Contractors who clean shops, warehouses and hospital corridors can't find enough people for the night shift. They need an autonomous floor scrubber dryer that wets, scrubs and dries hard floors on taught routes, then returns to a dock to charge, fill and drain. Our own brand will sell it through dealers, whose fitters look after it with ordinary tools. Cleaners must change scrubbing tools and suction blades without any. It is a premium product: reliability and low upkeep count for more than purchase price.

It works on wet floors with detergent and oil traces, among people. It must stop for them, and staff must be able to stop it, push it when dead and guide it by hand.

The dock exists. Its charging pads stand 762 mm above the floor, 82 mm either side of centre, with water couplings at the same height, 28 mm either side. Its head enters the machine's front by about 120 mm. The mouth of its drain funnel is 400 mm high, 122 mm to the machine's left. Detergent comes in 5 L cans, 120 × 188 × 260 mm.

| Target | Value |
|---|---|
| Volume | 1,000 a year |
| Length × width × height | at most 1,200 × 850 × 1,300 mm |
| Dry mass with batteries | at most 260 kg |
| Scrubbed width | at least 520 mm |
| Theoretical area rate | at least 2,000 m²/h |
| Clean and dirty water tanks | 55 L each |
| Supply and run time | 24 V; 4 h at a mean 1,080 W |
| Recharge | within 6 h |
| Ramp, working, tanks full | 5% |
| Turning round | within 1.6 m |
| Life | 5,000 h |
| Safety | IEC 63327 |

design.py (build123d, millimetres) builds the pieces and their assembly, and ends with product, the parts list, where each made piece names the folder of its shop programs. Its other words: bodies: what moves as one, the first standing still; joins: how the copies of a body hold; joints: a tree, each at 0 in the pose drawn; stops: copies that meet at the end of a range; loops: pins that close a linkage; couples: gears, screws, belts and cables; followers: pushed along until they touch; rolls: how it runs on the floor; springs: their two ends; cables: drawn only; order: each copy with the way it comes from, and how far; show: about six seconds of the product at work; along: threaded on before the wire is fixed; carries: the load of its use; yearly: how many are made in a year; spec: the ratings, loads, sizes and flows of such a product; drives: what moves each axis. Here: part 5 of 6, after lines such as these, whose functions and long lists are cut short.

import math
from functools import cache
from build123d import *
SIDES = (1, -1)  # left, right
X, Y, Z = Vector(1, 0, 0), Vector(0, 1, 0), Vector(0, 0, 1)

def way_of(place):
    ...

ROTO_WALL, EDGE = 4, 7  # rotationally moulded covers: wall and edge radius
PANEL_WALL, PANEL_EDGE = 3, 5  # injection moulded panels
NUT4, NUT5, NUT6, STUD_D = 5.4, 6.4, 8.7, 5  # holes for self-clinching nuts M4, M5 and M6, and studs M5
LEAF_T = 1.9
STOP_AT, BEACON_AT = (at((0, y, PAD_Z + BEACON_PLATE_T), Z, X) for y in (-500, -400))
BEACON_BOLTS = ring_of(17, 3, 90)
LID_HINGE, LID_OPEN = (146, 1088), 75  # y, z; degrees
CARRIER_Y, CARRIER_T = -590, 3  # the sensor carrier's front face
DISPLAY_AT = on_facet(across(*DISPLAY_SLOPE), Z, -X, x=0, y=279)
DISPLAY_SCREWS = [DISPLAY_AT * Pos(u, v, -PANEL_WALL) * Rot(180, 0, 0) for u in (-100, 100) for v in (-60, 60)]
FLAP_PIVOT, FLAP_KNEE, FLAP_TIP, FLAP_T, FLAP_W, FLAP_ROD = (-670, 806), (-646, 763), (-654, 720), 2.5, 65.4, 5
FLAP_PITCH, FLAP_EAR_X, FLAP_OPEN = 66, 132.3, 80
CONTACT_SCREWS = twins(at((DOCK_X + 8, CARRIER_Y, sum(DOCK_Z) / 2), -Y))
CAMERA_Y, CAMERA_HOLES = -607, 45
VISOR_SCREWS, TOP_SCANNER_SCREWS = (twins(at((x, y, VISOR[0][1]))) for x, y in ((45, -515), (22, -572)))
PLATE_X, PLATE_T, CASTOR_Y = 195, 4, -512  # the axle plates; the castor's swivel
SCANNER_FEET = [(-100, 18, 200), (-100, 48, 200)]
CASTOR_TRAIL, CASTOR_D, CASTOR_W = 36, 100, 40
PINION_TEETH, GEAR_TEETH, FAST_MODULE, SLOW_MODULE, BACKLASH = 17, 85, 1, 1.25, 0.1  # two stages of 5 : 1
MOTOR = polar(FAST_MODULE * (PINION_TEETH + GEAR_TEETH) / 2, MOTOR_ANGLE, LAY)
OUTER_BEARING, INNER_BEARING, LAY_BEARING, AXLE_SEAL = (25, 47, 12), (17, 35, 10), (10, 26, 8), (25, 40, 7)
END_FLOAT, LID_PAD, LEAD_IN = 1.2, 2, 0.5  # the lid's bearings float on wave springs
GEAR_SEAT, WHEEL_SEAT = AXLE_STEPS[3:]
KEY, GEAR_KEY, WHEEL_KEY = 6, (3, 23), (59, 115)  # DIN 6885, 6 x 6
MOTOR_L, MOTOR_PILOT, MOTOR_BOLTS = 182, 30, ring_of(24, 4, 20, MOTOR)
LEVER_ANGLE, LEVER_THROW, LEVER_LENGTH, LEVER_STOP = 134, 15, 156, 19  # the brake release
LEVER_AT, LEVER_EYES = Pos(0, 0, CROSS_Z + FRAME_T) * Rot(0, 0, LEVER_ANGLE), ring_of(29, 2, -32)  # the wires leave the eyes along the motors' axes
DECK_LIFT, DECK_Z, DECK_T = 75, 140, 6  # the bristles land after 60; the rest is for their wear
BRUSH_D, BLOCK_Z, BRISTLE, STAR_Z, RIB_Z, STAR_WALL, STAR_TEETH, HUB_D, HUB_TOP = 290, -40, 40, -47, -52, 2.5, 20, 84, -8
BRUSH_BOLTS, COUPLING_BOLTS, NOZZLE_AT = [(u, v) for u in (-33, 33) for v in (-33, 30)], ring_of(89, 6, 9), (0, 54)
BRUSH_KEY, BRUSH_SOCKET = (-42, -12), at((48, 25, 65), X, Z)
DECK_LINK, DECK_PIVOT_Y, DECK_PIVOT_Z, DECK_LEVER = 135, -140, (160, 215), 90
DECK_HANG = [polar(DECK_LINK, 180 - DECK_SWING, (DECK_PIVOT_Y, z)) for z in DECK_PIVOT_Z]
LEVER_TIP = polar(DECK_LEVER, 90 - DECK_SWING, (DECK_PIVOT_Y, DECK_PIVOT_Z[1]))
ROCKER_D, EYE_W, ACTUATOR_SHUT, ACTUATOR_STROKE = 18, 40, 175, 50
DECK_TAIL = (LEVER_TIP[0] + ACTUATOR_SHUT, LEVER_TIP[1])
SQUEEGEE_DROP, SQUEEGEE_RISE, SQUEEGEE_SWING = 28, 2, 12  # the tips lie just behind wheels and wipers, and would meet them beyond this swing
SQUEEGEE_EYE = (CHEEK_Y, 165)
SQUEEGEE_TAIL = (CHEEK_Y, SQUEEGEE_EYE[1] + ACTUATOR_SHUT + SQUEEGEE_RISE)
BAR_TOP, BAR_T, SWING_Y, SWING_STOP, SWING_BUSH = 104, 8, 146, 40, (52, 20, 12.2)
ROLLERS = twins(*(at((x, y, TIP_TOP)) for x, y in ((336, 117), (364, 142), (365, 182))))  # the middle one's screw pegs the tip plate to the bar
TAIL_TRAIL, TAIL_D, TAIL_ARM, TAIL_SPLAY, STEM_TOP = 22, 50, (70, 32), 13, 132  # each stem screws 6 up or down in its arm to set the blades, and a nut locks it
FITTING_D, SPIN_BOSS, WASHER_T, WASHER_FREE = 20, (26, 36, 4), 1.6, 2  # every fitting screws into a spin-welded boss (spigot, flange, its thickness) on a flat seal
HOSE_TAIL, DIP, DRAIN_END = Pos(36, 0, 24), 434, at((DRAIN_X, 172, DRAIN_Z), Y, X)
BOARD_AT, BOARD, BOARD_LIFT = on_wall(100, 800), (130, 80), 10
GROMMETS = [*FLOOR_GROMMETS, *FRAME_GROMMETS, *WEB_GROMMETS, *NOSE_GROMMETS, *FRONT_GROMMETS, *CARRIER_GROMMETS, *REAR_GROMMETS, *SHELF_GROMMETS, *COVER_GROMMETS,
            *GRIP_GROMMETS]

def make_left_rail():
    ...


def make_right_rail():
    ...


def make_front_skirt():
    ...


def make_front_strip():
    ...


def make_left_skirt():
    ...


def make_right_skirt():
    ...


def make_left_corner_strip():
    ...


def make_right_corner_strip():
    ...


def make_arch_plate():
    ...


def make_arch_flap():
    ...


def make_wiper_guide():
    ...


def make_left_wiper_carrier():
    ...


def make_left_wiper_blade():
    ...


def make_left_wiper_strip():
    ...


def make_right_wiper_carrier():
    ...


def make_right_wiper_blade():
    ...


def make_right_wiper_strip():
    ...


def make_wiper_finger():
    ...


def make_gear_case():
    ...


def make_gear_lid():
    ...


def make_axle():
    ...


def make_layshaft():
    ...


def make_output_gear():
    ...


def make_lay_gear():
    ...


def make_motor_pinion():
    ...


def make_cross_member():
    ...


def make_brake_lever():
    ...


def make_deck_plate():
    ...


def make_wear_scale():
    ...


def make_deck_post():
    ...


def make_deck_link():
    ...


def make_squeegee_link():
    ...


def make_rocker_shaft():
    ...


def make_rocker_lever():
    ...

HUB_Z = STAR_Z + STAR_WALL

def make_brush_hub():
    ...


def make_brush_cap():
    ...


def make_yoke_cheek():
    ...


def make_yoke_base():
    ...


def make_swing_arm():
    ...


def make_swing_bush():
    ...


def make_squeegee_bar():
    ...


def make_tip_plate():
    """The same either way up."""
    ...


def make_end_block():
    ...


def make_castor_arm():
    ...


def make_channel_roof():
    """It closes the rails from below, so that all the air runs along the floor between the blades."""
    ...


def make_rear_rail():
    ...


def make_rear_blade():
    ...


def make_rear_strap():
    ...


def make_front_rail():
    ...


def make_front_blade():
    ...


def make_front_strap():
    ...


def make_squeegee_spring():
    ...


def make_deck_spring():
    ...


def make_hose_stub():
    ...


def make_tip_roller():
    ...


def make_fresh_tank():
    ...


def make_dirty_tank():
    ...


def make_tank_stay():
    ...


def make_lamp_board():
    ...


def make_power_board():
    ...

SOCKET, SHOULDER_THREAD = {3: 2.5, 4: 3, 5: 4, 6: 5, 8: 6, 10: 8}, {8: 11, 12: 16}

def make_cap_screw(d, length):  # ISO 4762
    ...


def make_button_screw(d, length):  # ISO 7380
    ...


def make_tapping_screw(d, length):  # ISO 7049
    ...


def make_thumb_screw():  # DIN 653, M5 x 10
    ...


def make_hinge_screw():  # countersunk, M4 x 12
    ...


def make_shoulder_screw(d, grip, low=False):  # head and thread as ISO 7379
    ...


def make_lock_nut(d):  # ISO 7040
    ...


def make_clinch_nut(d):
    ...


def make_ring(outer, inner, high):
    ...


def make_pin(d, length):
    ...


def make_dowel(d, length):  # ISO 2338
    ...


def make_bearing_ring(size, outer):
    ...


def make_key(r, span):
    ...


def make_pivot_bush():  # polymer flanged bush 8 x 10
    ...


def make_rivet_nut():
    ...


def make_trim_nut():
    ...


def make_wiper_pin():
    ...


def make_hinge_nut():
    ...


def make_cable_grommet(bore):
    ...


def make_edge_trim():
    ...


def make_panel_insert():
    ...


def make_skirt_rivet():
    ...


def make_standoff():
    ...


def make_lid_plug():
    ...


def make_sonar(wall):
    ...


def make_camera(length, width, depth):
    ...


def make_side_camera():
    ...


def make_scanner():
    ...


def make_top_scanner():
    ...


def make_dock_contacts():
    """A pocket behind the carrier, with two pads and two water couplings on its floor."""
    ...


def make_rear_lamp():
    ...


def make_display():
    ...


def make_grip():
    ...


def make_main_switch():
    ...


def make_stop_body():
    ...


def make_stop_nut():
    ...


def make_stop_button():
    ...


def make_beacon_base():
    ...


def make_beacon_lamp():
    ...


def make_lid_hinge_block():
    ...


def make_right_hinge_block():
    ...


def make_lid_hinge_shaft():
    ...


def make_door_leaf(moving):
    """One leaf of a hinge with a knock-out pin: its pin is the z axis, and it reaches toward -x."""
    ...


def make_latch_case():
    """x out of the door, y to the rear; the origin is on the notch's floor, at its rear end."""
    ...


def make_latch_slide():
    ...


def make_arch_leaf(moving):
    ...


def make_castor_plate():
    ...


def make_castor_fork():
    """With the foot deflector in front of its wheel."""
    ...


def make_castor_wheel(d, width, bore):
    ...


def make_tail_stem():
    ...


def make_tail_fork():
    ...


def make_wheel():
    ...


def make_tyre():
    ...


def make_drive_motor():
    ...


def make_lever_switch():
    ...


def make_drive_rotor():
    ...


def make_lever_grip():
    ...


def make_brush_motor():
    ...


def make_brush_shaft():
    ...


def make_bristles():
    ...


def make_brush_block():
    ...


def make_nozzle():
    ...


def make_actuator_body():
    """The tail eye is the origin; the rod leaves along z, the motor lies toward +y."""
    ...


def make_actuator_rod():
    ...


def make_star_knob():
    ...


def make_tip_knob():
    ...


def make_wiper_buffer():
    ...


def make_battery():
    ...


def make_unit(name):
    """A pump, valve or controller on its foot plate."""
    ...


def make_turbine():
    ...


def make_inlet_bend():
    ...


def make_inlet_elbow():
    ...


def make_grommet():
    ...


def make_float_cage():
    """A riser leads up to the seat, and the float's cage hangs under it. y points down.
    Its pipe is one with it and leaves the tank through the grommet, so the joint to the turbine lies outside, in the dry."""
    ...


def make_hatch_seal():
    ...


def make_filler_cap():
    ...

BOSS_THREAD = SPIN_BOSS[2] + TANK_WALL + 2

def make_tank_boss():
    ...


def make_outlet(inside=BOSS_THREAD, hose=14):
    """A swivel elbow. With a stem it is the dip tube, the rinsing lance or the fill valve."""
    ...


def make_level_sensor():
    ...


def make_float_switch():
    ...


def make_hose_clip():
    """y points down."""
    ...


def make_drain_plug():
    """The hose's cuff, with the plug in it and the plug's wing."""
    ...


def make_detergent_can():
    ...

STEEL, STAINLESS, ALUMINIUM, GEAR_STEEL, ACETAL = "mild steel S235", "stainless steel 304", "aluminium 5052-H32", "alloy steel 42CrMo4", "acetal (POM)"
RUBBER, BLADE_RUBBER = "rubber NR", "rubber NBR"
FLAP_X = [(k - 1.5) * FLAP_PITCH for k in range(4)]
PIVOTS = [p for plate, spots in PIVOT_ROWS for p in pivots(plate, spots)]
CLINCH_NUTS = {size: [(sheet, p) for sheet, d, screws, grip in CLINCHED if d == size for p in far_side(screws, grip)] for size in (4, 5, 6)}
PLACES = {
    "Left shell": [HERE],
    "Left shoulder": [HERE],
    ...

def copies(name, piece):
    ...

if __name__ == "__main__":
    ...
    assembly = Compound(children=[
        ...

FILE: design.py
        *copies("Left rail", make_left_rail()),  # Left rail
        *copies("Right rail", make_right_rail()),  # Right rail
        *copies("Front skirt", make_front_skirt()),  # Front skirt
        *copies("Front strip", make_front_strip()),  # Front strip
        *copies("Left skirt", make_left_skirt()),  # Left skirt
        *copies("Right skirt", make_right_skirt()),  # Right skirt
        *copies("Left corner strip", make_left_corner_strip()),  # Left corner strip
        *copies("Right corner strip", make_right_corner_strip()),  # Right corner strip
        *copies("Arch plate", make_arch_plate()),  # Arch plate
        *copies("Arch flap", make_arch_flap()),  # Arch flap
        *copies("Wiper guide", make_wiper_guide()),  # Wiper guide
        *copies("Left wiper carrier", make_left_wiper_carrier()),  # Left wiper carrier
        *copies("Right wiper carrier", make_right_wiper_carrier()),  # Right wiper carrier
        *copies("Left wiper blade", make_left_wiper_blade()),  # Left wiper blade
        *copies("Right wiper blade", make_right_wiper_blade()),  # Right wiper blade
        *copies("Left wiper strip", make_left_wiper_strip()),  # Left wiper strip
        *copies("Right wiper strip", make_right_wiper_strip()),  # Right wiper strip
        *copies("Wiper finger", make_wiper_finger()),  # Wiper finger
        *copies("Gear case", make_gear_case()),  # Gear case
        *copies("Gear lid", make_gear_lid()),  # Gear lid
        *copies("Axle", make_axle()),  # Axle
        *copies("Layshaft", make_layshaft()),  # Layshaft
        *copies("Output gear", make_output_gear()),  # Output gear
        *copies("Lay gear", make_lay_gear()),  # Lay gear
        *copies("Motor pinion", make_motor_pinion()),  # Motor pinion
        *copies("Cross member", make_cross_member()),  # Cross member
        *copies("Brake lever", make_brake_lever()),  # Brake lever
        *copies("Deck plate", make_deck_plate()),  # Deck plate
        *copies("Deck post", make_deck_post()),  # Deck post
        *copies("Wear scale", make_wear_scale()),  # Wear scale
        *copies("Deck link", make_deck_link()),  # Deck link
        *copies("Rocker shaft", make_rocker_shaft()),  # Rocker shaft
        *copies("Rocker lever", make_rocker_lever()),  # Rocker lever
        *copies("Brush hub", make_brush_hub()),  # Brush hub
        *copies("Brush cap", make_brush_cap()),  # Brush cap
        *copies("Squeegee link", make_squeegee_link()),  # Squeegee link
        *copies("Yoke cheek", make_yoke_cheek()),  # Yoke cheek
        *copies("Yoke base", make_yoke_base()),  # Yoke base
        *copies("Swing arm", make_swing_arm()),  # Swing arm
        *copies("Swing bush", make_swing_bush()),  # Swing bush
        *copies("Squeegee bar", make_squeegee_bar()),  # Squeegee bar
        *copies("Tip plate", make_tip_plate()),  # Tip plate
        *copies("End block", make_end_block()),  # End block
        *copies("Castor arm", make_castor_arm()),  # Castor arm
        *copies("Channel roof", make_channel_roof()),  # Channel roof
        *copies("Rear rail", make_rear_rail()),  # Rear rail
        *copies("Rear blade", make_rear_blade()),  # Rear blade
        *copies("Rear strap", make_rear_strap()),  # Rear strap
        *copies("Front rail", make_front_rail()),  # Front rail
        *copies("Front blade", make_front_blade()),  # Front blade
        *copies("Front strap", make_front_strap()),  # Front strap
        *copies("Squeegee spring", make_squeegee_spring()),  # Squeegee spring
        *copies("Deck spring", make_deck_spring()),  # Deck spring
        *copies("Hose stub", make_hose_stub()),  # Hose stub
        *copies("Tip roller", make_tip_roller()),  # Tip roller
        *copies("Fresh tank", make_fresh_tank()),  # Fresh tank
        *copies("Dirty tank", make_dirty_tank()),  # Dirty tank
        *copies("Tank stay", make_tank_stay()),  # Tank stay
        *copies("Lamp board", make_lamp_board()),  # Lamp board
        *copies("Power board", make_power_board()),  # Power board
        *copies("Wheel", make_wheel()),  # Wheel
        *copies("Tyre", make_tyre()),  # Tyre
        *copies("Drive motor", make_drive_motor()),  # Drive motor
        *copies("Drive rotor", make_drive_rotor()),  # Drive rotor
        *copies("Outer bearing ring", make_bearing_ring(OUTER_BEARING, True)),  # Outer bearing ring
        *copies("Outer bearing core", make_bearing_ring(OUTER_BEARING, False)),  # Outer bearing core
        *copies("Inner bearing ring", make_bearing_ring(INNER_BEARING, True)),  # Inner bearing ring
        *copies("Inner bearing core", make_bearing_ring(INNER_BEARING, False)),  # Inner bearing core
        *copies("Lay bearing ring", make_bearing_ring(LAY_BEARING, True)),  # Lay bearing ring
        *copies("Lay bearing core", make_bearing_ring(LAY_BEARING, False)),  # Lay bearing core
        *copies("Axle wave spring", make_ring(34.5, 28, END_FLOAT)),  # Axle wave spring
        *copies("Lay wave spring", make_ring(25.5, 20, END_FLOAT)),  # Lay wave spring
        *copies("Axle seal", make_ring(AXLE_SEAL[1], AXLE_SEAL[0], AXLE_SEAL[2])),  # Axle seal
        *copies("Gear key", make_key(GEAR_SEAT[0] / 2, GEAR_KEY)),  # Gear key
        *copies("Wheel key", make_key(WHEEL_SEAT[0] / 2, WHEEL_KEY)),  # Wheel key
        *copies("Brush key", make_key(10, BRUSH_KEY)),  # Brush key
        *copies("Gearbox dowel", make_dowel(4, 12)),  # Gearbox dowel
        *copies("Brush stud", make_dowel(6, 16)),  # Brush stud
        *copies("Wheel washer", make_ring(36, 8.4, 3)),  # Wheel washer
        *copies("Wheel screw", make_button_screw(8, 20)),  # Wheel screw
        *copies("Lock washer", make_ring(14.8, 8.1, 2)),  # Lock washer
        *copies("Gear lid screw", make_cap_screw(6, 25)),  # Gear lid screw
        *copies("Cross screw", make_cap_screw(6, 30)),  # Cross screw
        *copies("Gearbox screw", make_button_screw(6, 16)),  # Gearbox screw
        *copies("Motor screw", make_button_screw(5, 12)),  # Motor screw
        *copies("M4 clinch nut", make_clinch_nut(4)),  # M4 clinch nut
        *copies("M5 clinch nut", make_clinch_nut(5)),  # M5 clinch nut
        *copies("M6 clinch nut", make_clinch_nut(6)),  # M6 clinch nut
        *copies("Lever pivot", make_shoulder_screw(8, 6)),  # Lever pivot
        *copies("Lever nut", make_lock_nut(6)),  # Lever nut
        *copies("Lever washer", make_ring(16, 8.2, 3)),  # Lever washer
        *copies("Lever stop", make_pin(STUD_D, 12)),  # Lever stop
        *copies("Lever grip", make_lever_grip()),  # Lever grip
        *copies("Lever switch", make_lever_switch()),  # Lever switch
        *copies("Switch screw", make_cap_screw(4, 16)),  # Switch screw
        *copies("Castor plate", make_castor_plate()),  # Castor plate
        *copies("Castor fork", make_castor_fork()),  # Castor fork
        *copies("Castor wheel", make_castor_wheel(CASTOR_D, CASTOR_W, 12)),  # Castor wheel
        *copies("Castor screw", make_cap_screw(8, 20)),  # Castor screw
        *copies("Castor nut", make_lock_nut(8)),  # Castor nut
        *copies("Brush motor", make_brush_motor()),  # Brush motor
        *copies("Brush shaft", make_brush_shaft()),  # Brush shaft
        *copies("Brush motor screw", make_button_screw(6, 16)),  # Brush motor screw
        *copies("Brush cap screw", make_button_screw(8, 25)),  # Brush cap screw
        *copies("Coupling screw", make_tapping_screw(4.2, 13)),  # Coupling screw
        *copies("Brush block", make_brush_block()),  # Brush block
        *copies("Bristles", make_bristles()),  # Bristles
        *copies("Nozzle", make_nozzle()),  # Nozzle
        *copies("Pivot bush", make_pivot_bush()),  # Pivot bush
        *copies("Pivot screw", make_shoulder_screw(8, 6)),  # Pivot screw
        *copies("Pivot nut", make_lock_nut(6)),  # Pivot nut
        *copies("Actuator body", make_actuator_body()),  # Actuator body
        *copies("Actuator rod", make_actuator_rod()),  # Actuator rod
        *copies("Actuator pin", make_shoulder_screw(8, 50)),  # Actuator pin
        *copies("Yoke pin", make_shoulder_screw(8, 65)),  # Yoke pin
        *copies("Pin washer", make_ring(12, 6.4, 1.6)),  # Pin washer
        *copies("Pin nut", make_lock_nut(6)),  # Pin nut
        *copies("Yoke spacer", make_ring(14, 8.3, 8)),  # Yoke spacer
        *copies("Spring post", make_shoulder_screw(8, 30)),  # Spring post
        *copies("Post nut", make_lock_nut(6)),  # Post nut
        *copies("Swing pivot", make_shoulder_screw(12, 10)),  # Swing pivot
        *copies("Swing nut", make_lock_nut(10)),  # Swing nut
        *copies("Swing washer", make_ring(44, 12.2, 3)),  # Swing washer
        *copies("Swing stop", make_cap_screw(6, 12)),  # Swing stop
        *copies("Swing stop nut", make_lock_nut(6)),  # Swing stop nut
        *copies("Star knob", make_star_knob()),  # Star knob
        *copies("Tip knob", make_tip_knob()),  # Tip knob
        *copies("End block screw", make_button_screw(6, 16)),  # End block screw
        *copies("Roller screw", make_shoulder_screw(8, 10, True)),  # Roller screw
        *copies("Tail stem", make_tail_stem()),  # Tail stem
        *copies("Tail fork", make_tail_fork()),  # Tail fork
        *copies("Tail wheel", make_castor_wheel(TAIL_D, 20, 6)),  # Tail wheel
        *copies("Tail nut", make_lock_nut(10)),  # Tail nut
        *copies("Blade screw", make_thumb_screw()),  # Blade screw
        *copies("Wiper stud", make_pin(STUD_D, 15)),  # Wiper stud
        *copies("Wiper pin", make_wiper_pin()),  # Wiper pin
        *copies("Wiper nut", make_lock_nut(5)),  # Wiper nut
        *copies("Buffer stud", make_pin(STUD_D, 15)),  # Buffer stud
        *copies("Wiper buffer", make_wiper_buffer()),  # Wiper buffer
        *copies("Wiper guide screw", make_button_screw(5, 8)),  # Wiper guide screw
        *copies("Wiper screw", make_button_screw(5, 10)),  # Wiper screw
        *copies("Guard screw", make_cap_screw(6, 10)),  # Guard screw
        *copies("Outrigger screw", make_button_screw(6, 10)),  # Outrigger screw
        *copies("Skirt screw", make_button_screw(6, 14)),  # Skirt screw
        *copies("Skirt rivet", make_skirt_rivet()),  # Skirt rivet
        *copies("Tab screw", make_tapping_screw(2.9, 9.5)),  # Tab screw
        *copies("Arch screw", make_button_screw(5, 8)),  # Arch screw
        *copies("Arch hinge screw", make_button_screw(4, 8)),  # Arch hinge screw
        *copies("Arch leaf", make_arch_leaf(False)),  # Arch leaf
        *copies("Arch swing leaf", make_arch_leaf(True)),  # Arch swing leaf
        *copies("Scanner", make_scanner()),  # Scanner
        *copies("Scanner screw", make_cap_screw(6, 12)),  # Scanner screw
        *copies("Top scanner", make_top_scanner()),  # Top scanner
        *copies("Visor screw", make_button_screw(4, 8)),  # Visor screw
        *copies("Upright camera", make_camera(90, 26, 25)),  # Upright camera
        *copies("Level camera", make_camera(122, 27, 41)),  # Level camera
        *copies("Camera spacer", make_ring(8, 4.3, CARRIER_Y - CAMERA_Y)),  # Camera spacer
        *copies("Camera screw", make_cap_screw(4, 25)),  # Camera screw
        *copies("Side camera", make_side_camera()),  # Side camera
        *copies("Sonar", make_sonar(ROTO_WALL)),  # Sonar
        *copies("Front sonar", make_sonar(PANEL_WALL)),  # Front sonar
        *copies("Edge trim", make_edge_trim()),  # Edge trim
        *copies("Grommet D6mm", make_cable_grommet(6)),  # Grommet D6mm
        *copies("Grommet D3mm", make_cable_grommet(3)),  # Grommet D3mm
        *copies("Grommet D16mm", make_cable_grommet(16)),  # Grommet D16mm
        *copies("Grommet D26mm", make_cable_grommet(26)),  # Grommet D26mm
        *copies("Grommet D44mm", make_cable_grommet(44)),  # Grommet D44mm
        *copies("Grommet D80mm", make_cable_grommet(80)),  # Grommet D80mm
        *copies("Dock contacts", make_dock_contacts()),  # Dock contacts
        *copies("Contact screw", make_cap_screw(4, 12)),  # Contact screw
        *copies("Flap screw", make_button_screw(4, 8)),  # Flap screw
        *copies("Panel screw", make_button_screw(6, 10)),  # Panel screw
        *copies("Panel top screw", make_button_screw(4, 8)),  # Panel top screw
        *copies("Panel insert", make_panel_insert()),  # Panel insert
        *copies("Lamp screw", make_tapping_screw(2.2, 6.5)),  # Lamp screw
        *copies("Carrier screw", make_button_screw(6, 10)),  # Carrier screw
        *copies("Bulkhead screw", make_cap_screw(6, 12)),  # Bulkhead screw
        *copies("Shelf screw", make_button_screw(6, 16)),  # Shelf screw
        *copies("Drawer screw", make_cap_screw(6, 10)),  # Drawer screw
        *copies("Drawer stud", make_pin(STUD_D, 12)),  # Drawer stud
        *copies("Drawer nut", make_lock_nut(5)),  # Drawer nut
        *copies("Pump stud", make_pin(STUD_D, 15)),  # Pump stud
        *copies("Pump nut", make_lock_nut(5)),  # Pump nut
        *copies("Shell stud", make_shoulder_screw(8, 3.5, True)),  # Shell stud
        *copies("Shell screw", make_button_screw(6, 16)),  # Shell screw
        *copies("Tank peg", make_cap_screw(6, 12)),  # Tank peg
        *copies("Tank screw", make_button_screw(6, 16)),  # Tank screw
        *copies("Lid frame screw", make_button_screw(6, 16)),  # Lid frame screw
        *copies("Trim nut", make_trim_nut()),  # Trim nut
        *copies("Rivet nut", make_rivet_nut()),  # Rivet nut
        *copies("Door leaf", make_door_leaf(False)),  # Door leaf
        *copies("Door swing leaf", make_door_leaf(True)),  # Door swing leaf
        *copies("Door pin", make_pin(3, 60)),  # Door pin
        *copies("Hinge screw", make_hinge_screw()),  # Hinge screw
        *copies("Hinge nut", make_hinge_nut()),  # Hinge nut
        *copies("Latch case", make_latch_case()),  # Latch case
        *copies("Latch slide", make_latch_slide()),  # Latch slide
        *copies("Latch screw", make_button_screw(4, 10)),  # Latch screw
        *copies("Inlay screw", make_button_screw(4, 10)),  # Inlay screw
        *copies("Rear lamp", make_rear_lamp()),  # Rear lamp
        *copies("Left lid hinge", make_lid_hinge_block()),  # Left lid hinge
        *copies("Right lid hinge", make_right_hinge_block()),  # Right lid hinge
        *copies("Lid hinge shaft", make_lid_hinge_shaft()),  # Lid hinge shaft
        *copies("Lid hinge screw", make_cap_screw(6, 16)),  # Lid hinge screw
        *copies("Lid plug", make_lid_plug()),  # Lid plug
        *copies("Stop body", make_stop_body()),  # Stop body
        *copies("Stop nut", make_stop_nut()),  # Stop nut
        *copies("Stop button", make_stop_button()),  # Stop button
        *copies("Beacon base", make_beacon_base()),  # Beacon base
        *copies("Beacon lamp", make_beacon_lamp()),  # Beacon lamp
        *copies("Beacon screw", make_button_screw(4, 8)),  # Beacon screw

        *copies("Beacon plate screw", make_button_screw(4, 10)),  # Beacon plate screw
        *copies("Display", make_display()),  # Display
        *copies("Display screw", make_button_screw(4, 8)),  # Display screw
        *copies("Grip", make_grip()),  # Grip
        *copies("Grip screw", make_cap_screw(6, 20)),  # Grip screw
        *copies("Main switch", make_main_switch()),  # Main switch
        *copies("Console screw", make_button_screw(5, 8)),  # Console screw
        *copies("Battery", make_battery()),  # Battery
        *copies("Water pump", make_unit("Water pump")),  # Water pump
        *copies("Water valve", make_unit("Water valve")),  # Water valve
        *copies("Dosing pump", make_unit("Dosing pump")),  # Dosing pump
        *copies("Drain pump", make_unit("Drain pump")),  # Drain pump
        *copies("Contactor", make_unit("Contactor")),  # Contactor
        *copies("Fuse box", make_unit("Fuse box")),  # Fuse box
        *copies("Charger", make_unit("Charger")),  # Charger
        *copies("Computer", make_unit("Computer")),  # Computer
        *copies("Safety controller", make_unit("Safety controller")),  # Safety controller
        *copies("Converter", make_unit("Converter")),  # Converter
        *copies("Drive controller", make_unit("Drive controller")),  # Drive controller
        *copies("Brush controller", make_unit("Brush controller")),  # Brush controller
        *copies("Sensor hub", make_unit("Sensor hub")),  # Sensor hub
        *copies("Unit screw", make_button_screw(5, 8)),  # Unit screw
        *copies("Cover screw", make_button_screw(5, 6)),  # Cover screw
        *copies("Standoff", make_standoff()),  # Standoff
        *copies("Board screw", make_cap_screw(3, 6)),  # Board screw
        *copies("Turbine", make_turbine()),  # Turbine
        *copies("Inlet elbow", make_inlet_elbow()),  # Inlet elbow
        *copies("Tank grommet", make_grommet()),  # Tank grommet
        *copies("Float cage", make_float_cage()),  # Float cage
        *copies("Inlet bend", make_inlet_bend()),  # Inlet bend
        *copies("Hatch seal", make_hatch_seal()),  # Hatch seal
        *copies("Filler cap", make_filler_cap()),  # Filler cap
        *copies("Tank boss", make_tank_boss()),  # Tank boss
        *copies("Fitting seal", make_ring(29, FITTING_D + 0.2, WASHER_FREE)),  # Fitting seal
        *copies("Outlet", make_outlet()),  # Outlet
        *copies("Rinse lance", make_outlet(440)),  # Rinse lance
        *copies("Dip tube", make_outlet(DIP)),  # Dip tube
        *copies("Fill valve", make_outlet(45, 10)),  # Fill valve
        *copies("Level sensor", make_level_sensor()),  # Level sensor
        *copies("Float switch", make_float_switch()),  # Float switch
        *copies("Hose clip", make_hose_clip()),  # Hose clip
        *copies("Clip screw", make_button_screw(5, 8)),  # Clip screw
        *copies("Drain plug", make_drain_plug()),  # Drain plug
        *copies("Detergent can", make_detergent_can()),  # Detergent can
    ])

# ---------------------------------------------------------------- product
GREY, PANEL, DARK, BLACK, YELLOW, RED, PLATED = "#808284 plastic", "#2c2d2f plastic", "#1d1e20 plastic", "#232426 paint", "#f2d21a plastic", "#c4405a rubber", "zinc steel"
PITCH = {3: 0.5, 4: 0.7, 5: 0.8, 6: 1, 8: 1.25, 10: 1.5, 20: 1.5, 22: 1.5}


def made(folder, material, finish):
    return {"folder": folder, "material": material, "finish": finish}


def bought(what, finish, grams, threads=(), **more):
    return {"bought": what, "finish": finish, "grams": grams, **({"threads": list(threads)} if threads else {}), **more}


def tapped(d, start, way, depth):
    return {"male": False, "d": d, "pitch": PITCH[d], "from": Vector(start), "to": Vector(start) + way * depth}


def screw_thread(d, top, length):
    return {"male": True, "d": d, "pitch": PITCH[d], "from": (0, 0, top), "to": (0, 0, top - length)}


def shoulder_screw(d, grip, low=False):
    thread, head = SHOULDER_THREAD[d], "with low head" if low else "ISO 7379" if d == 8 and 10 <= grip <= 40 else "with socket head"
    return bought(f"shoulder screw {head}, {d} x {grip} with M{d - 2}, steel 12.9", PLATED, round(d * d * (grip + thread + 8) / 165),
                  [screw_thread(d - 2, -grip, thread)])


CAMERA_THREADS = [tapped(4, (u * CAMERA_HOLES / 2, 0, 0), Z, 8) for u in (1, -1)]
FITTING_THREAD = [screw_thread(FITTING_D, 0, BOSS_THREAD)]
PIECES = {
    "Left shell": made("left_shell", "HDPE", GREY),
    "Left shoulder": made("left_shoulder", "HDPE", GREY),
    "Left door": made("left_door", "HDPE", GREY),
    "Right shell": made("right_shell", "HDPE", GREY),
    "Right shoulder": made("right_shoulder", "HDPE", GREY),
    "Right door": made("right_door", "HDPE", GREY),
    "Lid": made("lid", "HDPE", GREY),
    "Front panel": made("front_panel", "ABS", PANEL),
    "Step cover": made("step_cover", "ABS", PANEL),
    "Console": made("console", "ABS", PANEL),
    "Rear cover": made("rear_cover", "ABS", PANEL),
    "Lens": made("lens", "PC", "#1464ff plastic"),
    "Front cap": made("front_cap", "PP", PANEL),
    "Release tab": made("release_tab", "ABS", YELLOW),
    "Beacon dome": made("beacon_dome", "PC", "clear"),
    "Debris basket": made("debris_basket", "PP", YELLOW),
    "Brush coupling": made("brush_coupling", "PP", "black plastic"),
    "Side badge": made("side_badge", "PC", "#c9cacc plastic"),
    "Front badge": made("front_badge", "PC", "#c9cacc plastic"),
    "Left inlay": made("left_inlay", "ABS", PANEL),
    "Right inlay": made("right_inlay", "ABS", PANEL),
    "Beacon plate": made("beacon_plate", STEEL, BLACK),
    "Scanner bezel": made("scanner_bezel", ALUMINIUM, "#55585c paint"),
    "Dock flap": made("dock_flap", "aluminium 6063-T6", "aluminium"),
    "Flap rod": made("flap_rod", STAINLESS, "stainless steel"),
    "Drain spout": made("drain_spout", "ABS", PANEL),
    "Visor": made("visor", STEEL, "#55585c paint"),
    "Tub": made("tub", STEEL, BLACK),
    "Axle plate": made("axle_plate", STEEL, BLACK),
    "Nose plate": made("nose_plate", STEEL, BLACK),
    "Gusset": made("gusset", STEEL, BLACK),
    "Castor bridge": made("castor_bridge", STEEL, BLACK),
    "Castor web": made("castor_web", STEEL, BLACK),
    "Outrigger": made("outrigger", STEEL, BLACK),
    "Hanger": made("hanger", STEEL, BLACK),
    "Cradle plate": made("cradle_plate", STEEL, BLACK),
    "Front bulkhead": made("front_bulkhead", STEEL, PLATED),
    "Panel tab": made("panel_tab", STEEL, PLATED),
    "Rear bulkhead": made("rear_bulkhead", STEEL, BLACK),
    "Left grip bracket": made("left_grip_bracket", STEEL, BLACK),
    "Right grip bracket": made("right_grip_bracket", STEEL, BLACK),
    "Lid frame": made("lid_frame", ALUMINIUM, BLACK),
    "Sensor carrier": made("sensor_carrier", STEEL, BLACK),
    "Flap bracket": made("flap_bracket", STEEL, BLACK),
    "Shelf": made("shelf", STEEL, BLACK),
    "Drawer": made("drawer", STEEL, PLATED),
    "Battery strap": made("battery_strap", STEEL, PLATED),
    "Board cover": made("board_cover", ALUMINIUM, "aluminium"),
    "Guard front": made("guard_front", STEEL, BLACK),
    "Left rail": made("left_rail", STEEL, BLACK),
    "Right rail": made("right_rail", STEEL, BLACK),
    "Front skirt": made("front_skirt", RUBBER, RED),
    "Front strip": made("front_strip", STEEL, BLACK),
    "Left skirt": made("left_skirt", RUBBER, RED),
    "Right skirt": made("right_skirt", RUBBER, RED),
    "Left corner strip": made("left_corner_strip", STEEL, BLACK),
    "Right corner strip": made("right_corner_strip", STEEL, BLACK),
    "Arch plate": made("arch_plate", STEEL, BLACK),
    "Arch flap": made("arch_flap", STEEL, BLACK),
    "Wiper guide": made("wiper_guide", STAINLESS, "stainless steel"),
    "Left wiper carrier": made("left_wiper_carrier", STAINLESS, "stainless steel"),
    "Right wiper carrier": made("right_wiper_carrier", STAINLESS, "stainless steel"),
    "Left wiper blade": made("left_wiper_blade", BLADE_RUBBER, "#e8e8e8 rubber"),
    "Right wiper blade": made("right_wiper_blade", BLADE_RUBBER, "#e8e8e8 rubber"),
    "Left wiper strip": made("left_wiper_strip", STEEL, BLACK),
    "Right wiper strip": made("right_wiper_strip", STEEL, BLACK),
    "Wiper finger": made("wiper_finger", STAINLESS, "stainless steel"),
    "Gear case": made("gear_case", "aluminium A380", "aluminium"),
    "Gear lid": made("gear_lid", "aluminium A380", "aluminium"),
    "Axle": made("axle", "steel C45", "steel"),
    "Layshaft": made("layshaft", GEAR_STEEL, "steel"),
    "Output gear": made("output_gear", GEAR_STEEL, "steel"),
    "Lay gear": made("lay_gear", GEAR_STEEL, "steel"),
    "Motor pinion": made("motor_pinion", GEAR_STEEL, "steel"),
    "Cross member": made("cross_member", STEEL, PLATED),
    "Brake lever": made("brake_lever", STEEL, PLATED),
    "Deck plate": made("deck_plate", STEEL, BLACK),
    "Deck post": made("deck_post", STEEL, BLACK),
    "Wear scale": made("wear_scale", STEEL, BLACK),
    "Deck link": made("deck_link", STEEL, BLACK),
    "Rocker shaft": made("rocker_shaft", "structural steel S355", BLACK),
    "Rocker lever": made("rocker_lever", STEEL, BLACK),
    "Brush hub": made("brush_hub", "aluminium 6061-T6", "aluminium"),
    "Brush cap": made("brush_cap", "aluminium 6061-T6", "aluminium"),
    "Squeegee link": made("squeegee_link", STAINLESS, "stainless steel"),
    "Yoke cheek": made("yoke_cheek", STAINLESS, "stainless steel"),
    "Yoke base": made("yoke_base", STAINLESS, "stainless steel"),
    "Swing arm": made("swing_arm", STAINLESS, "stainless steel"),
    "Swing bush": made("swing_bush", ACETAL, "white plastic"),
    "Squeegee bar": made("squeegee_bar", ALUMINIUM, "aluminium"),
    "Tip plate": made("tip_plate", STAINLESS, "stainless steel"),
    "End block": made("end_block", ACETAL, "black plastic"),
    "Castor arm": made("castor_arm", ALUMINIUM, "aluminium"),
    "Channel roof": made("channel_roof", ALUMINIUM, "aluminium"),
    "Rear rail": made("rear_rail", ALUMINIUM, "aluminium"),
    "Rear blade": made("rear_blade", BLADE_RUBBER, "#c9b85a rubber"),
    "Rear strap": made("rear_strap", STAINLESS, "stainless steel"),
    "Front rail": made("front_rail", ALUMINIUM, "aluminium"),
    "Front blade": made("front_blade", BLADE_RUBBER, "#c9b85a rubber"),
    "Front strap": made("front_strap", STAINLESS, "stainless steel"),
    "Squeegee spring": made("squeegee_spring", STAINLESS, "stainless steel"),
    "Deck spring": made("deck_spring", STAINLESS, "stainless steel"),
    "Hose stub": made("hose_stub", "aluminium 6061-T6", "aluminium"),
    "Tip roller": made("tip_roller", ACETAL, "#7c7f82 plastic"),
    "Fresh tank": made("fresh_tank", "HDPE", "#d8dbd4 plastic"),  # left natural, so that the water shows through
    "Dirty tank": made("dirty_tank", "HDPE", "#3a3c3f plastic"),
    "Tank stay": made("tank_stay", "HDPE", "#3a3c3f plastic"),
    "Lamp board": made("lamp_board", "FR4", "white plastic"),
    "Power board": made("power_board", "FR4", "green plastic"),
    "Wheel": bought("drive wheel 200 x 82, solid PU on a cast hub, keyed bore 20", "aluminium", 2630),
    "Tyre": bought("drive wheel 200 x 82, solid PU on a cast hub, keyed bore 20", "#77797c rubber", 970),
    "Drive motor": bought("PM motor 24 V 280 W 3000 rpm with spring brake and two-channel encoder", "#c4c6c8 paint", 3700,
                          [tapped(5, (x - MOTOR[0], y - MOTOR[1], 0), -Z, 10) for x, y in MOTOR_BOLTS]),
    "Drive rotor": bought("PM motor 24 V 280 W 3000 rpm with spring brake and two-channel encoder", "steel", 1200),
    "Outer bearing ring": {"bought": "BEARING 6005"},
    "Outer bearing core": {"bought": "BEARING 6005"},
    "Inner bearing ring": {"bought": "BEARING 6003"},
    "Inner bearing core": {"bought": "BEARING 6003"},
    "Lay bearing ring": {"bought": "BEARING 6000"},
    "Lay bearing core": {"bought": "BEARING 6000"},
    "Axle wave spring": bought("wave spring for a 6003 bearing, 28 x 34.5, 3 free, 90 N at 1.2", "spring steel", 1),
    "Lay wave spring": bought("wave spring for a 6000 bearing, 20 x 25.5, 2.5 free, 50 N at 1.2", "spring steel", 0.5),
    "Axle seal": bought("radial shaft seal DIN 3760 25x40x7 NBR", "black rubber", 9, material="rubber NBR"),
    "Gear key": bought("parallel key DIN 6885 A 6x6x20", "steel", 5),
    "Wheel key": bought("parallel key DIN 6885 A 6x6x56", "steel", 15),
    "Brush key": bought("parallel key DIN 6885 A 6x6x30", "steel", 8),
    "Gearbox dowel": {"bought": "ISO2338 4x12"},
    "Brush stud": {"bought": "ISO2338 6x16"},
    "Wheel washer": bought("large washer 8.4 x 36 x 3", PLATED, 22),
    "Wheel screw": {"bought": "ISO7380 M8x20"},
    "Lock washer": bought("spring lock washer M8, DIN 127 B, 8.1 x 14.8 x 2", "stainless steel", 2),
    "Gear lid screw": {"bought": "ISO4762 M6x25"},
    "Cross screw": {"bought": "ISO4762 M6x30"},
    "Gearbox screw": {"bought": "ISO7380 M6x16"},
    "Motor screw": {"bought": "ISO7380 M5x12"},
    "M4 clinch nut": {"bought": "CLINCH M4"},
    "M5 clinch nut": {"bought": "CLINCH M5"},
    "M6 clinch nut": {"bought": "CLINCH M6"},
    "Lever pivot": shoulder_screw(8, 6),
    "Lever nut": {"bought": "ISO7040 M6"},
    "Lever washer": bought("three disc springs DIN 2093 A, 16 x 8.2 x 0.9, in series: 3.75 free, 1 kN at 3", "spring steel", 3),
    "Lever stop": {"bought": "STUD M5x12"},
    "Lever grip": bought("dip-moulded flat grip for 18 x 3 bar", "#d01f35 plastic", 8, material="rubber"),
    "Lever switch": bought("inductive safety switch 24 V 0.5 W, two channels, 4 mm range, IP69K", YELLOW, 35),
    "Switch screw": {"bought": "ISO4762 M4x16"},
    "Castor plate": bought("swivel castor 100 x 40 PU, double ball race, with foot deflector, 250 kg", PLATED, 620),
    "Castor fork": bought("swivel castor 100 x 40 PU, double ball race, with foot deflector, 250 kg", "#3c3f43 paint", 980),
    "Castor wheel": bought("swivel castor 100 x 40 PU, double ball race, with foot deflector, 250 kg", "#9a9ca0 rubber", 500),
    "Castor screw": {"bought": "ISO4762 M8x20"},
    "Castor nut": {"bought": "ISO7040 M8"},
    "Brush motor": bought("worm gear motor 24 V 300 W, 17:1, 175 rpm, sealed output shaft 20", DARK, 5600,
                          [tapped(6, (*p, DECK_T), Z, 14) for p in BRUSH_BOLTS]),
    "Brush shaft": bought("worm gear motor 24 V 300 W, 17:1, 175 rpm, sealed output shaft 20", "steel", 800, [tapped(8, (0, 0, HUB_Z + 1), Z, 21)]),
    "Brush motor screw": {"bought": "ISO7380 M6x16"},
    "Brush cap screw": {"bought": "ISO7380 M8x25"},
    "Coupling screw": {"bought": "TAPPING 4.2x13"},
    "Brush block": bought("disc brush 290, PP block and medium PP bristles", "black plastic", 700, material="PP"),
    "Bristles": bought("disc brush 290, PP block and medium PP bristles", "#d0203c plastic", 250, material="PP"),
    "Nozzle": bought("push-in fitting M10 for 8 mm hose", "brass", 14, [screw_thread(10, 0, 8)]),
    "Pivot bush": bought("polymer flanged plain bush 8 x 10 x 5.5", "#d8d2b0 plastic", 1, material="acetal (POM)"),
    "Pivot screw": shoulder_screw(8, 6),
    "Pivot nut": {"bought": "ISO7040 M6"},
    "Actuator body": bought("linear actuator 24 V 750 N 15 mm/s, stroke 50, self-locking, with end switches", "aluminium", 850),
    "Actuator rod": bought("linear actuator 24 V 750 N 15 mm/s, stroke 50, self-locking, with end switches", "chrome", 160),
    "Actuator pin": shoulder_screw(8, 50),
    "Yoke pin": shoulder_screw(8, 65),
    "Pin washer": {"bought": "ISO7089 M6"},
    "Pin nut": {"bought": "ISO7040 M6"},
    "Yoke spacer": bought("nylon spacer sleeve 8.3 x 14 x 8", "white plastic", 1, material="PA6"),
    "Spring post": shoulder_screw(8, 30),
    "Post nut": {"bought": "ISO7040 M6"},
    "Swing pivot": shoulder_screw(12, 10),
    "Swing nut": {"bought": "ISO7040 M10"},
    "Swing washer": bought("bronze thrust washer 12 x 44 x 3", "bronze", 35),
    "Swing stop": {"bought": "ISO4762 M6x12"},
    "Swing stop nut": {"bought": "ISO7040 M6"},
    "Star knob": bought("star knob 40 with M6 x 12 stud", "black plastic", 24, [screw_thread(6, 0, 12)]),
    "Tip knob": bought("knurled knob 32 with M6 x 12 stud", "black plastic", 16, [screw_thread(6, 0, 12)]),
    "End block screw": {"bought": "ISO7380 M6x16"},
    "Roller screw": shoulder_screw(8, 10, True),
    "Tail stem": bought("stem castor 50 x 20, M10 stem", PLATED, 68, [screw_thread(10, STEM_TOP, 35)]),
    "Tail fork": bought("stem castor 50 x 20, M10 stem", PLATED, 55),
    "Tail wheel": bought("stem castor 50 x 20, M10 stem", "#77797c rubber", 40),
    "Tail nut": {"bought": "ISO7040 M10"},
    "Blade screw": bought("knurled thumb screw DIN 653 M5 x 10", "stainless steel", 11, [screw_thread(5, 0, 10)]),
    "Wiper stud": {"bought": "STUD M5x15"},
    "Wiper pin": bought("flanged spacer 5.2 x 8 x 4, brass", "brass", 2),
    "Wiper nut": {"bought": "ISO7040 M5"},
    "Buffer stud": {"bought": "STUD M5x15"},
    "Wiper buffer": bought("conical nylon buffer 28 x 15, M5 female", "white plastic", 8, [tapped(5, (0, 0, 0), Z, 13)], material="PA6"),
    "Wiper guide screw": {"bought": "ISO7380 M5x8"},
    "Wiper screw": {"bought": "ISO7380 M5x10", "finish": "blackened steel"},
    "Guard screw": {"bought": "ISO4762 M6x10"},
    "Outrigger screw": {"bought": "ISO7380 M6x10", "finish": "blackened steel"},
    "Skirt screw": {"bought": "ISO7380 M6x14", "finish": "blackened steel"},
    "Skirt rivet": bought("push rivet 4 x 6, nylon", "black plastic", 0.2, material="PA6"),
    "Tab screw": {"bought": "TAPPING 2.9x9.5"},
    "Arch screw": {"bought": "ISO7380 M5x8"},
    "Arch hinge screw": {"bought": "ISO7380 M4x8"},
    "Arch leaf": bought("friction hinge (torque hinge) 60 x 32, 0.4 N m, with a stop at 90 degrees", "blackened steel", 14),
    "Arch swing leaf": bought("friction hinge (torque hinge) 60 x 32, 0.4 N m, with a stop at 90 degrees", "blackened steel", 10),
    "Scanner": bought("safety laser scanner 24 V 4 W, 270 degrees, IP65", DARK, 900, [tapped(6, p, X, 10) for p in SCANNER_FEET]),
    "Scanner screw": {"bought": "ISO4762 M6x12"},
    "Top scanner": bought("laser scanner 24 V 3 W, tilted for drops and low obstacles", DARK, 380,
                          [tapped(4, p.position - Z * 2, -Z, 10) for p in TOP_SCANNER_SCREWS]),
    "Visor screw": {"bought": "ISO7380 M4x8", "finish": "blackened steel"},
    "Upright camera": bought("stereo depth camera 90 x 26 x 25, USB 5 V 3 W", DARK, 75, CAMERA_THREADS),
    "Level camera": bought("stereo depth camera 122 x 27 x 41, USB 5 V 3 W", DARK, 116, CAMERA_THREADS),
    "Camera spacer": bought("aluminium spacer 4.3 x 8 x 17", "aluminium", 2),
    "Camera screw": {"bought": "ISO4762 M4x25"},
    "Side camera": bought("stereo depth camera 90 x 30 x 21, snap-in, USB 5 V 3 W", DARK, 70),
    "Sonar": bought("ultrasonic sensor 12 V 0.3 W, snap-in 16 for a 4 mm wall", "#6d6f72 plastic", 12),
    "Front sonar": bought("ultrasonic sensor 12 V 0.3 W, snap-in 16 for a 3 mm wall", DARK, 12),
    "Edge trim": bought("push-on edge trim for 4 mm sheet, EPDM", "black rubber", 10, material="rubber EPDM"),
    "Grommet D6mm": bought("cable grommet 6 x 10, EPDM", "black rubber", 1, material="rubber EPDM"),
    "Grommet D3mm": bought("cable grommet 3 x 7, EPDM", "black rubber", 0.5, material="rubber EPDM"),
    "Grommet D16mm": bought("cable grommet 16 x 20, EPDM", "black rubber", 2, material="rubber EPDM"),
    "Grommet D26mm": bought("cable grommet 26 x 30, EPDM", "black rubber", 3, material="rubber EPDM"),
    "Grommet D44mm": bought("cable grommet 44 x 48, EPDM", "black rubber", 4, material="rubber EPDM"),
    "Grommet D80mm": bought("cable grommet 80 x 84, EPDM", "black rubber", 8, material="rubber EPDM"),
    "Dock contacts": bought("charge contact block 24 V 40 A, dead until docked, with fill and rinse water couplings", DARK, 520,
                            [tapped(4, p.position + Y * CARRIER_T, Y, 11) for p in CONTACT_SCREWS]),
    "Contact screw": {"bought": "ISO4762 M4x12"},
    "Flap screw": {"bought": "ISO7380 M4x8"},
    "Panel screw": {"bought": "ISO7380 M6x10"},
    "Panel top screw": {"bought": "ISO7380 M4x8"},
    "Panel insert": bought("heat-set brass insert M6, tapered 8 x 8", "brass", 1.5, [tapped(6, (0, 0, 0), -Z, 8)]),
    "Lamp screw": {"bought": "TAPPING 2.2x6.5"},
    "Carrier screw": {"bought": "ISO7380 M6x10"},
    "Bulkhead screw": {"bought": "ISO4762 M6x12"},
    "Shelf screw": {"bought": "ISO7380 M6x16"},
    "Drawer screw": {"bought": "ISO4762 M6x10"},
    "Drawer stud": {"bought": "STUD M5x12"},
    "Drawer nut": {"bought": "ISO7040 M5"},
    "Pump stud": {"bought": "STUD M5x15"},
    "Pump nut": {"bought": "ISO7040 M5"},
    "Shell stud": shoulder_screw(8, 3.5, True),
    "Shell screw": {"bought": "ISO7380 M6x16"},
    "Tank peg": {"bought": "ISO4762 M6x12"},
    "Tank screw": {"bought": "ISO7380 M6x16"},
    "Lid frame screw": {"bought": "ISO7380 M6x16"},
    "Trim nut": bought("rivet nut M4 for plastics, small head", "stainless steel", 1.2, [tapped(4, (0, 0, 0), -Z, 11)]),
    "Rivet nut": bought("closed-end sealed rivet nut M6 for plastics, small head", "stainless steel", 4, [tapped(6, (0, 0, 0), -Z, 14)]),
    "Door leaf": bought("hinge 62 with knock-out pin, jamb leaf", "stainless steel", 32),
    "Door swing leaf": bought("hinge 62 with knock-out pin, door leaf", "stainless steel", 30),
    "Door pin": {"bought": "ISO2338 3x60"},
    "Hinge screw": bought("countersunk screw M4 x 12, low head", "stainless steel", 1.2, [screw_thread(4, -LEAF_T, 12 - LEAF_T)]),
    "Hinge nut": bought("rivet nut M4 for plastics, countersunk mouth", "stainless steel", 1.2, [tapped(4, (0, 0, 0), -Z, 11)]),
    "Latch case": bought("slam latch with sprung slide", DARK, 35),
    "Latch slide": bought("slam latch with sprung slide", YELLOW, 9),
    "Latch screw": {"bought": "ISO7380 M4x10"},
    "Inlay screw": {"bought": "ISO7380 M4x10", "finish": "blackened steel"},
    "Rear lamp": bought("LED marker lamp 24 V 1 W amber, snap-in", "#ffc060 plastic", 15),
    "Left lid hinge": bought("torque hinge 12 N m with a stop at 75 degrees", DARK, 380),
    "Right lid hinge": bought("torque hinge 12 N m with a stop at 75 degrees", DARK, 380),
    "Lid hinge shaft": bought("torque hinge 12 N m with a stop at 75 degrees", "stainless steel", 45),
    "Lid hinge screw": {"bought": "ISO4762 M6x16"},
    "Lid plug": bought("hole plug 12", "black plastic", 2, material="PA6"),
    "Stop body": bought("stop button 24 V 3 A with yellow conical shroud, latching, two NC channels", YELLOW, 45, [screw_thread(22, 0, 45)]),
    "Stop nut": bought("panel nut M22 x 1.5", DARK, 3, [tapped(22, (0, 0, 0), Z, 6)]),
    "Stop button": bought("stop button 24 V 3 A with yellow conical shroud, latching, two NC channels", "#e03a34 plastic", 8),
    "Beacon base": bought("LED beacon insert 24 V 4 W on a foot 76 with three M4 inserts", "black plastic", 110,
                          [tapped(4, (*p, 0), Z, 10) for p in BEACON_BOLTS]),
    "Beacon lamp": bought("LED beacon insert 24 V 4 W on a foot 76 with three M4 inserts", "white plastic", 25),
    "Beacon screw": {"bought": "ISO7380 M4x8"},
    "Beacon plate screw": {"bought": "ISO7380 M4x10", "finish": "blackened steel"},
    "Display": bought("touch display 10.1 inch 12 V 8 W, IP65", "#0c1016 plastic", 750, [tapped(4, (DISPLAY_AT.inverse() * p).position + Z * PANEL_WALL, Z, 5.5)
        for p in DISPLAY_SCREWS]),
    "Display screw": {"bought": "ISO7380 M4x8"},
    "Grip": bought("bow handle 140, PA6-GF30, with a two-channel hold-to-run switch strip 24 V, for M6 screws from the front", "black plastic", 170),
    "Grip screw": {"bought": "ISO4762 M6x20"},
    "Main switch": bought("main switch 24 V 5 A, snap-in 22", YELLOW, 60),
    "Console screw": {"bought": "ISO7380 M5x8"},
    "Battery": bought("LiFePO4 battery 24 V 90 Ah, sealed, with BMS protection, thermistor, 125 A fuse and a lead with SB120 plug", "#2a2d33 plastic", 22000),
    "Water pump": bought("diaphragm pump 24 V 30 W, 3 l/min, with strainer and flow meter", DARK, 1100),
    "Water valve": bought("solenoid valve 24 V 8 W, normally shut, with dosing inlet and twin outlet", DARK, 320),
    "Dosing pump": bought("peristaltic dosing pump 24 V 5 W", DARK, 260),
    "Drain pump": bought("diaphragm drain pump 24 V 45 W, 10 l/min, tight at rest", DARK, 1200),
    "Contactor": bought("two-channel DC contactor 24 V 150 A in a plug-in box, with outputs fused at 50 A, 60 A and 7.5 A", DARK, 700),
    "Fuse box": bought("plug-in fuse box 24 V: 125 A and 50 A fuses, and three 24 V outputs of 7.5 A behind a relay for the main switch", DARK, 600),
    "Charger": bought("battery charger module 24 V 36 A", "aluminium", 2200),
    "Computer": bought("navigation computer 12 V 45 W with two Ethernet ports, USB, CAN, IMU, mobile radio and horn", "aluminium", 1700),
    "Safety controller": bought("safety controller 24 V 6 W, CAN", YELLOW, 520),
    "Converter": bought("DC converter 24 V to 12 V 10 A", "aluminium", 300),
    "Drive controller": bought("twin motor controller 24 V 2 x 45 A with brake outputs, CAN", "aluminium", 800),
    "Brush controller": bought("five-channel motor controller 24 V 90 A for brushes, turbine and actuators, CAN", "aluminium", 800),
    "Sensor hub": bought("sensor hub 24 V 5 W with gigabit Ethernet switch, USB camera server, 12 V sensor ports and lamp outputs", "aluminium", 450),
    "Unit screw": {"bought": "ISO7380 M5x8"},
    "Cover screw": {"bought": "ISO7380 M5x6"},
    "Standoff": bought("hexagon standoff M3 x 10, male and female", "brass", 2, [screw_thread(3, 0, 5), tapped(3, (0, 0, BOARD_LIFT), -Z, 7)]),
    "Board screw": {"bought": "ISO4762 M3x6"},
    "Turbine": bought("suction turbine 24 V 630 W, bypass, with an O-ring socket for a 42 pipe", DARK, 2300),
    "Inlet elbow": bought("flanged hose elbow 42, PP", DARK, 90),
    "Tank grommet": bought("pipe grommet 42 x 50, EPDM", "black rubber", 12, material="rubber EPDM"),
    "Float cage": bought("float shut-off with mesh screen, riser and 42 pipe in one welded PP body", YELLOW, 240),
    "Inlet bend": bought("push-on bend for a 42 pipe, PP", DARK, 35),
    "Hatch seal": bought("push-on bulb seal ring, 20 high, EPDM foam", "black rubber", 90, material="foam"),
    "Filler cap": bought("tank cap 110 with vent", YELLOW, 70),
    "Tank boss": bought("spin-weld boss M20 x 1.5, HDPE", "#3a3c3f plastic", 5, [tapped(FITTING_D, (0, 0, SPIN_BOSS[2]), -Z, BOSS_THREAD)], material="HDPE"),
    "Fitting seal": bought("flat seal 20 x 29 x 2, EPDM", "black rubber", 1, material="rubber EPDM"),
    "Outlet": bought("swivel tank elbow M20 x 1.5 for 10 x 14 hose", DARK, 25, FITTING_THREAD),
    "Rinse lance": bought("tank rinsing lance 440 with non-return valve and swivel elbow M20 x 1.5 for 10 x 14 hose", DARK, 85, FITTING_THREAD),
    "Dip tube": bought("dip tube with swivel elbow M20 x 1.5 and quick coupling for 10 x 14 hose", DARK, 80, FITTING_THREAD),
    "Fill valve": bought("non-return tank inlet with swivel elbow M20 x 1.5 and quick coupling for 10 mm hose", DARK, 30, FITTING_THREAD),
    "Level sensor": bought("hydrostatic level probe 12 V 0.2 W, 0 to 50 mbar at its foot, vented at its head, M20 x 1.5", "stainless steel", 180, FITTING_THREAD),
    "Float switch": bought("side-mounted reed float switch 12 V 0.1 W, M20 x 1.5, PP", DARK, 35, FITTING_THREAD),
    "Hose clip": bought("spring pipe clip 52 with M5 insert, PA6", "black plastic", 14, [tapped(5, (0, 0, 0), Z, 6)], material="PA6"),
    "Clip screw": {"bought": "ISO7380 M5x8"},
    "Drain plug": bought("drain hose cuff 44 with expanding plug", "black rubber", 70),
    "Detergent can": bought("detergent can 5 L, HDPE", "white plastic", 220),
}


def named(*wanted):
    """Copies: "Wheel" gives all of them, "Wheel 2" or "Wheel 1-3 5" those numbers."""
    out = []
    for text in wanted:
        name = text.rstrip("0123456789- ")
        spans = [[int(v) for v in word.split("-")] for word in text[len(name):].split()] or [[1, len(PLACES[name])]]
        out += [f"{name}-{k}" for span in spans for k in range(span[0], span[-1] + 1)]
    return out


def place_of(copy):
    name, _, k = copy.rpartition("-")
    return PLACES[name][int(k) - 1]


def joined(how, first, second):
    """Joins copy with copy, or each of the first with the one second."""
    a, b = named(first), named(second)
    return [[p, q, how] for p, q in zip(a, b * (len(a) if len(b) == 1 else 1), strict=True)]


def grommets(ways):
    sizes = [d for _, d in GROMMETS]
    return [f"Grommet D{d}mm {sizes[:k + 1].count(d)}" for k, (p, d) in enumerate(GROMMETS) if any(p is q for q, _ in ways)]


def nuts_in(*sheets):
    return [f"M{d} clinch nut {k}" for d, nuts in CLINCH_NUTS.items() for k, (sheet, _) in enumerate(nuts, 1) if sheet in sheets]


def share(name, each, k):
    """The k-th run of so many copies."""
    return f"{name} {each * (k - 1) + 1}-{each * k}"


def put(way, travel, *wanted):
    return [{"put": [copy], "from": Vector(way), "travel": travel} for copy in named(*wanted)]


def together(way, travel, *wanted):
    return [{"put": [c for w in wanted for c in ([w] if w[0] == "@" else named(w))], "from": Vector(way), "travel": travel}]


def axial(travel, *wanted, sense=1):
    """Screws, plugs and the like go in along their own axes; those that lie alike share a step."""
    steps = {}
    for copy in named(*wanted):
        steps.setdefault(tuple(round(v * sense, 5) + 0.0 for v in way_of(place_of(copy))), []).append(copy)
    return [{"put": names, "from": way, "travel": travel} for way, names in steps.items()]


def singly(travel, *wanted):
    return [step for copy in named(*wanted) for step in axial(travel, copy.replace("-", " "))]


def first(*wanted):
    return [{"put": named(*wanted)}]


def led(moves, *wanted):
    return [{"put": [c for w in wanted for c in ([w] if w[0] == "@" else named(w))], "path": moves}]


def group(name, *steps):
    return [{"group": name, "steps": sum(steps, [])}]


def with_nuts(way, travel, sheet):
    """A sheet gets its clinch nuts aside, and then goes in."""
    return group(sheet.lower(), first(sheet), axial(6, *nuts_in(sheet))) + together(way, travel, "@" + sheet.lower())


def hinge(name, on, point, axis, span=None, **more):
    return {"name": name, "type": "hinge", "on": on, "moves": name, "at": point, "axis": axis, **({"range": span} if span else {}), **more}


def slide(name, on, point, axis, span, **more):
    return {**hinge(name, on, point, axis, span, **more), "type": "slide"}


def stop(joint, value, *between):
    return {"joint": joint, "at": value, "between": named(*between)}


HANDS = [(1, 1, "left", "Left"), (2, -1, "right", "Right")]  # copy number, side, names
DOOR_OPEN, RATIO = 123, GEAR_TEETH / PINION_TEETH
DECK_LANDS, SQUEEGEE_OUT = (DECK_Z + BLOCK_Z - BRISTLE) * DECK_LEVER / DECK_LINK, ACTUATOR_STROKE - SQUEEGEE_RISE  # strokes
BODIES = {
    "frame": [],
    "castor": named("Castor fork"), "castor wheel": named("Castor wheel"), "brake lever": named("Brake lever", "Lever grip"),
    "rocker": named("Rocker shaft", "Rocker lever", "Deck link 2 4", "Pivot screw 2 4", "Pivot bush 6 8", "Spring post 4 6", "Post nut 4 6", "Actuator pin 1",
                    "Pin washer 1", "Pin nut 1"),
    "deck": named("Deck plate", "Deck post", "Wear scale", "Brush motor", "Brush motor screw", "Nozzle", "Pivot screw 5-8", "Pivot nut 3-6"),
    "deck actuator": named("Actuator body 1", "Actuator pin 2", "Pin washer 2", "Pin nut 2"), "deck lift": named("Actuator rod 1"),
    "squeegee actuator": named("Actuator body 2", "Actuator pin 3", "Pin washer 3", "Pin nut 3"), "squeegee lift": named("Actuator rod 2"),
    "yoke": named("Yoke base", "Yoke cheek", "Pivot screw 13-16", "Pivot nut 11-14", "Yoke pin", "Pin washer 4", "Pin nut 4", "Yoke spacer", "Swing pivot",
                  "Swing nut", "Swing washer", "Swing stop", "Swing stop nut"),
    "squeegee swing": named("Swing arm", "Swing bush", "Squeegee bar", "Rear rail", "Rear blade", "Rear strap", "Front rail", "Front blade", "Front strap",
                            "Blade screw", "Channel roof", "Hose stub", "Star knob", "Roller screw", "Tail stem", "Tail nut", "Castor arm",
                            "Tip plate", "Tip knob", "End block", "End block screw", *nuts_in("Rear rail 1", "Front rail 1")),
    "lid": named("Lid", "Lid frame", "Lid frame screw", "Rivet nut 27-34", "Trim nut 9-12", "Side badge", "Front badge", "Lid plug", "Lid hinge shaft",
                 "Beacon plate", "Beacon plate screw", "Beacon base", "Beacon lamp", "Beacon screw", "Beacon dome", "Stop body", "Stop nut"),
                 "stop button": named("Stop button"),
    **{f"squeegee link {k}": named(f"Squeegee link {k}", f"Pivot screw {8 + k}", f"Pivot nut {6 + k}", f"Pivot bush {12 + k}") for k in (1, 2, 3, 4)},
    **{f"flap {k}": named(f"Dock flap {k}") for k in (1, 2, 3, 4)}, **{f"roller {k}": named(f"Tip roller {k}") for k in range(1, 7)}}
JOINTS = [
    hinge("castor", "frame", (0, CASTOR_Y, 120), Z), hinge("castor wheel", "castor", place_of("Castor wheel-1").position, X),
    hinge("brake lever", "frame", LEVER_AT.position, Z, [0, LEVER_THROW], holds_by=named("Lever washer", "Brake lever")),
    hinge("rocker", "frame", (0, DECK_PIVOT_Y, DECK_PIVOT_Z[1]), X), hinge("deck", "rocker", (0, *DECK_HANG[1]), X),
    hinge("deck actuator", "frame", (0, *DECK_TAIL), X), slide("deck lift", "deck actuator", (0, *LEVER_TIP), -Y, [0, ACTUATOR_STROKE]),
    *(hinge(f"squeegee link {k}", "frame", PIVOTS[7 + k].position, X) for k in (1, 2, 3, 4)), hinge("yoke", "squeegee link 1", PIVOTS[12].position, X),
    hinge("squeegee actuator", "frame", (0, *SQUEEGEE_TAIL), X), slide("squeegee lift", "squeegee actuator", (0, *SQUEEGEE_EYE), -Z,
        [-SQUEEGEE_RISE, SQUEEGEE_OUT]),
    hinge("squeegee swing", "yoke", (0, SWING_Y, BAR_TOP), Z, [-SQUEEGEE_SWING, SQUEEGEE_SWING]),
    hinge("lid", "frame", (0, *LID_HINGE), -X, [0, LID_OPEN], holds_by=named("Left lid hinge", "Lid hinge shaft 1")),
    slide("stop button", "lid", STOP_AT.position, -Z, [0, 4], holds_by=named("Stop body", "Stop button")),
    *(hinge(f"flap {k}", "frame", (x, *FLAP_PIVOT), X, [0, FLAP_OPEN], holds_by="load") for k, x in enumerate(FLAP_X, 1)),
    *(hinge(f"roller {k}", "squeegee swing", p.position, Z) for k, p in enumerate(ROLLERS, 1))]
LOOPS = [{"between": ["deck lift", "rocker"], "at": (0, *LEVER_TIP), "axis": X}, {"between": ["squeegee lift", "yoke"], "at": (0, *SQUEEGEE_EYE), "axis": X},
         *({"between": [f"squeegee link {k}", "yoke"], "at": PIVOTS[11 + k].position, "axis": X} for k in (2, 3, 4))]
STOPS = [stop("brake lever", v, "Brake lever", "Lever stop") for v in (0, LEVER_THROW)] + [stop("squeegee swing", s * SQUEEGEE_SWING, "Swing arm",
    "Swing stop") for s in SIDES]
STOPS += [stop(f"flap {k}", v, f"Dock flap {k}", other) for k in (1, 2, 3, 4) for v, other in ((0, "Flap rod 2"), (FLAP_OPEN, "Flap bracket"))]
BODIES["squeegee link 2"] += named("Spring post 2", "Post nut 2")
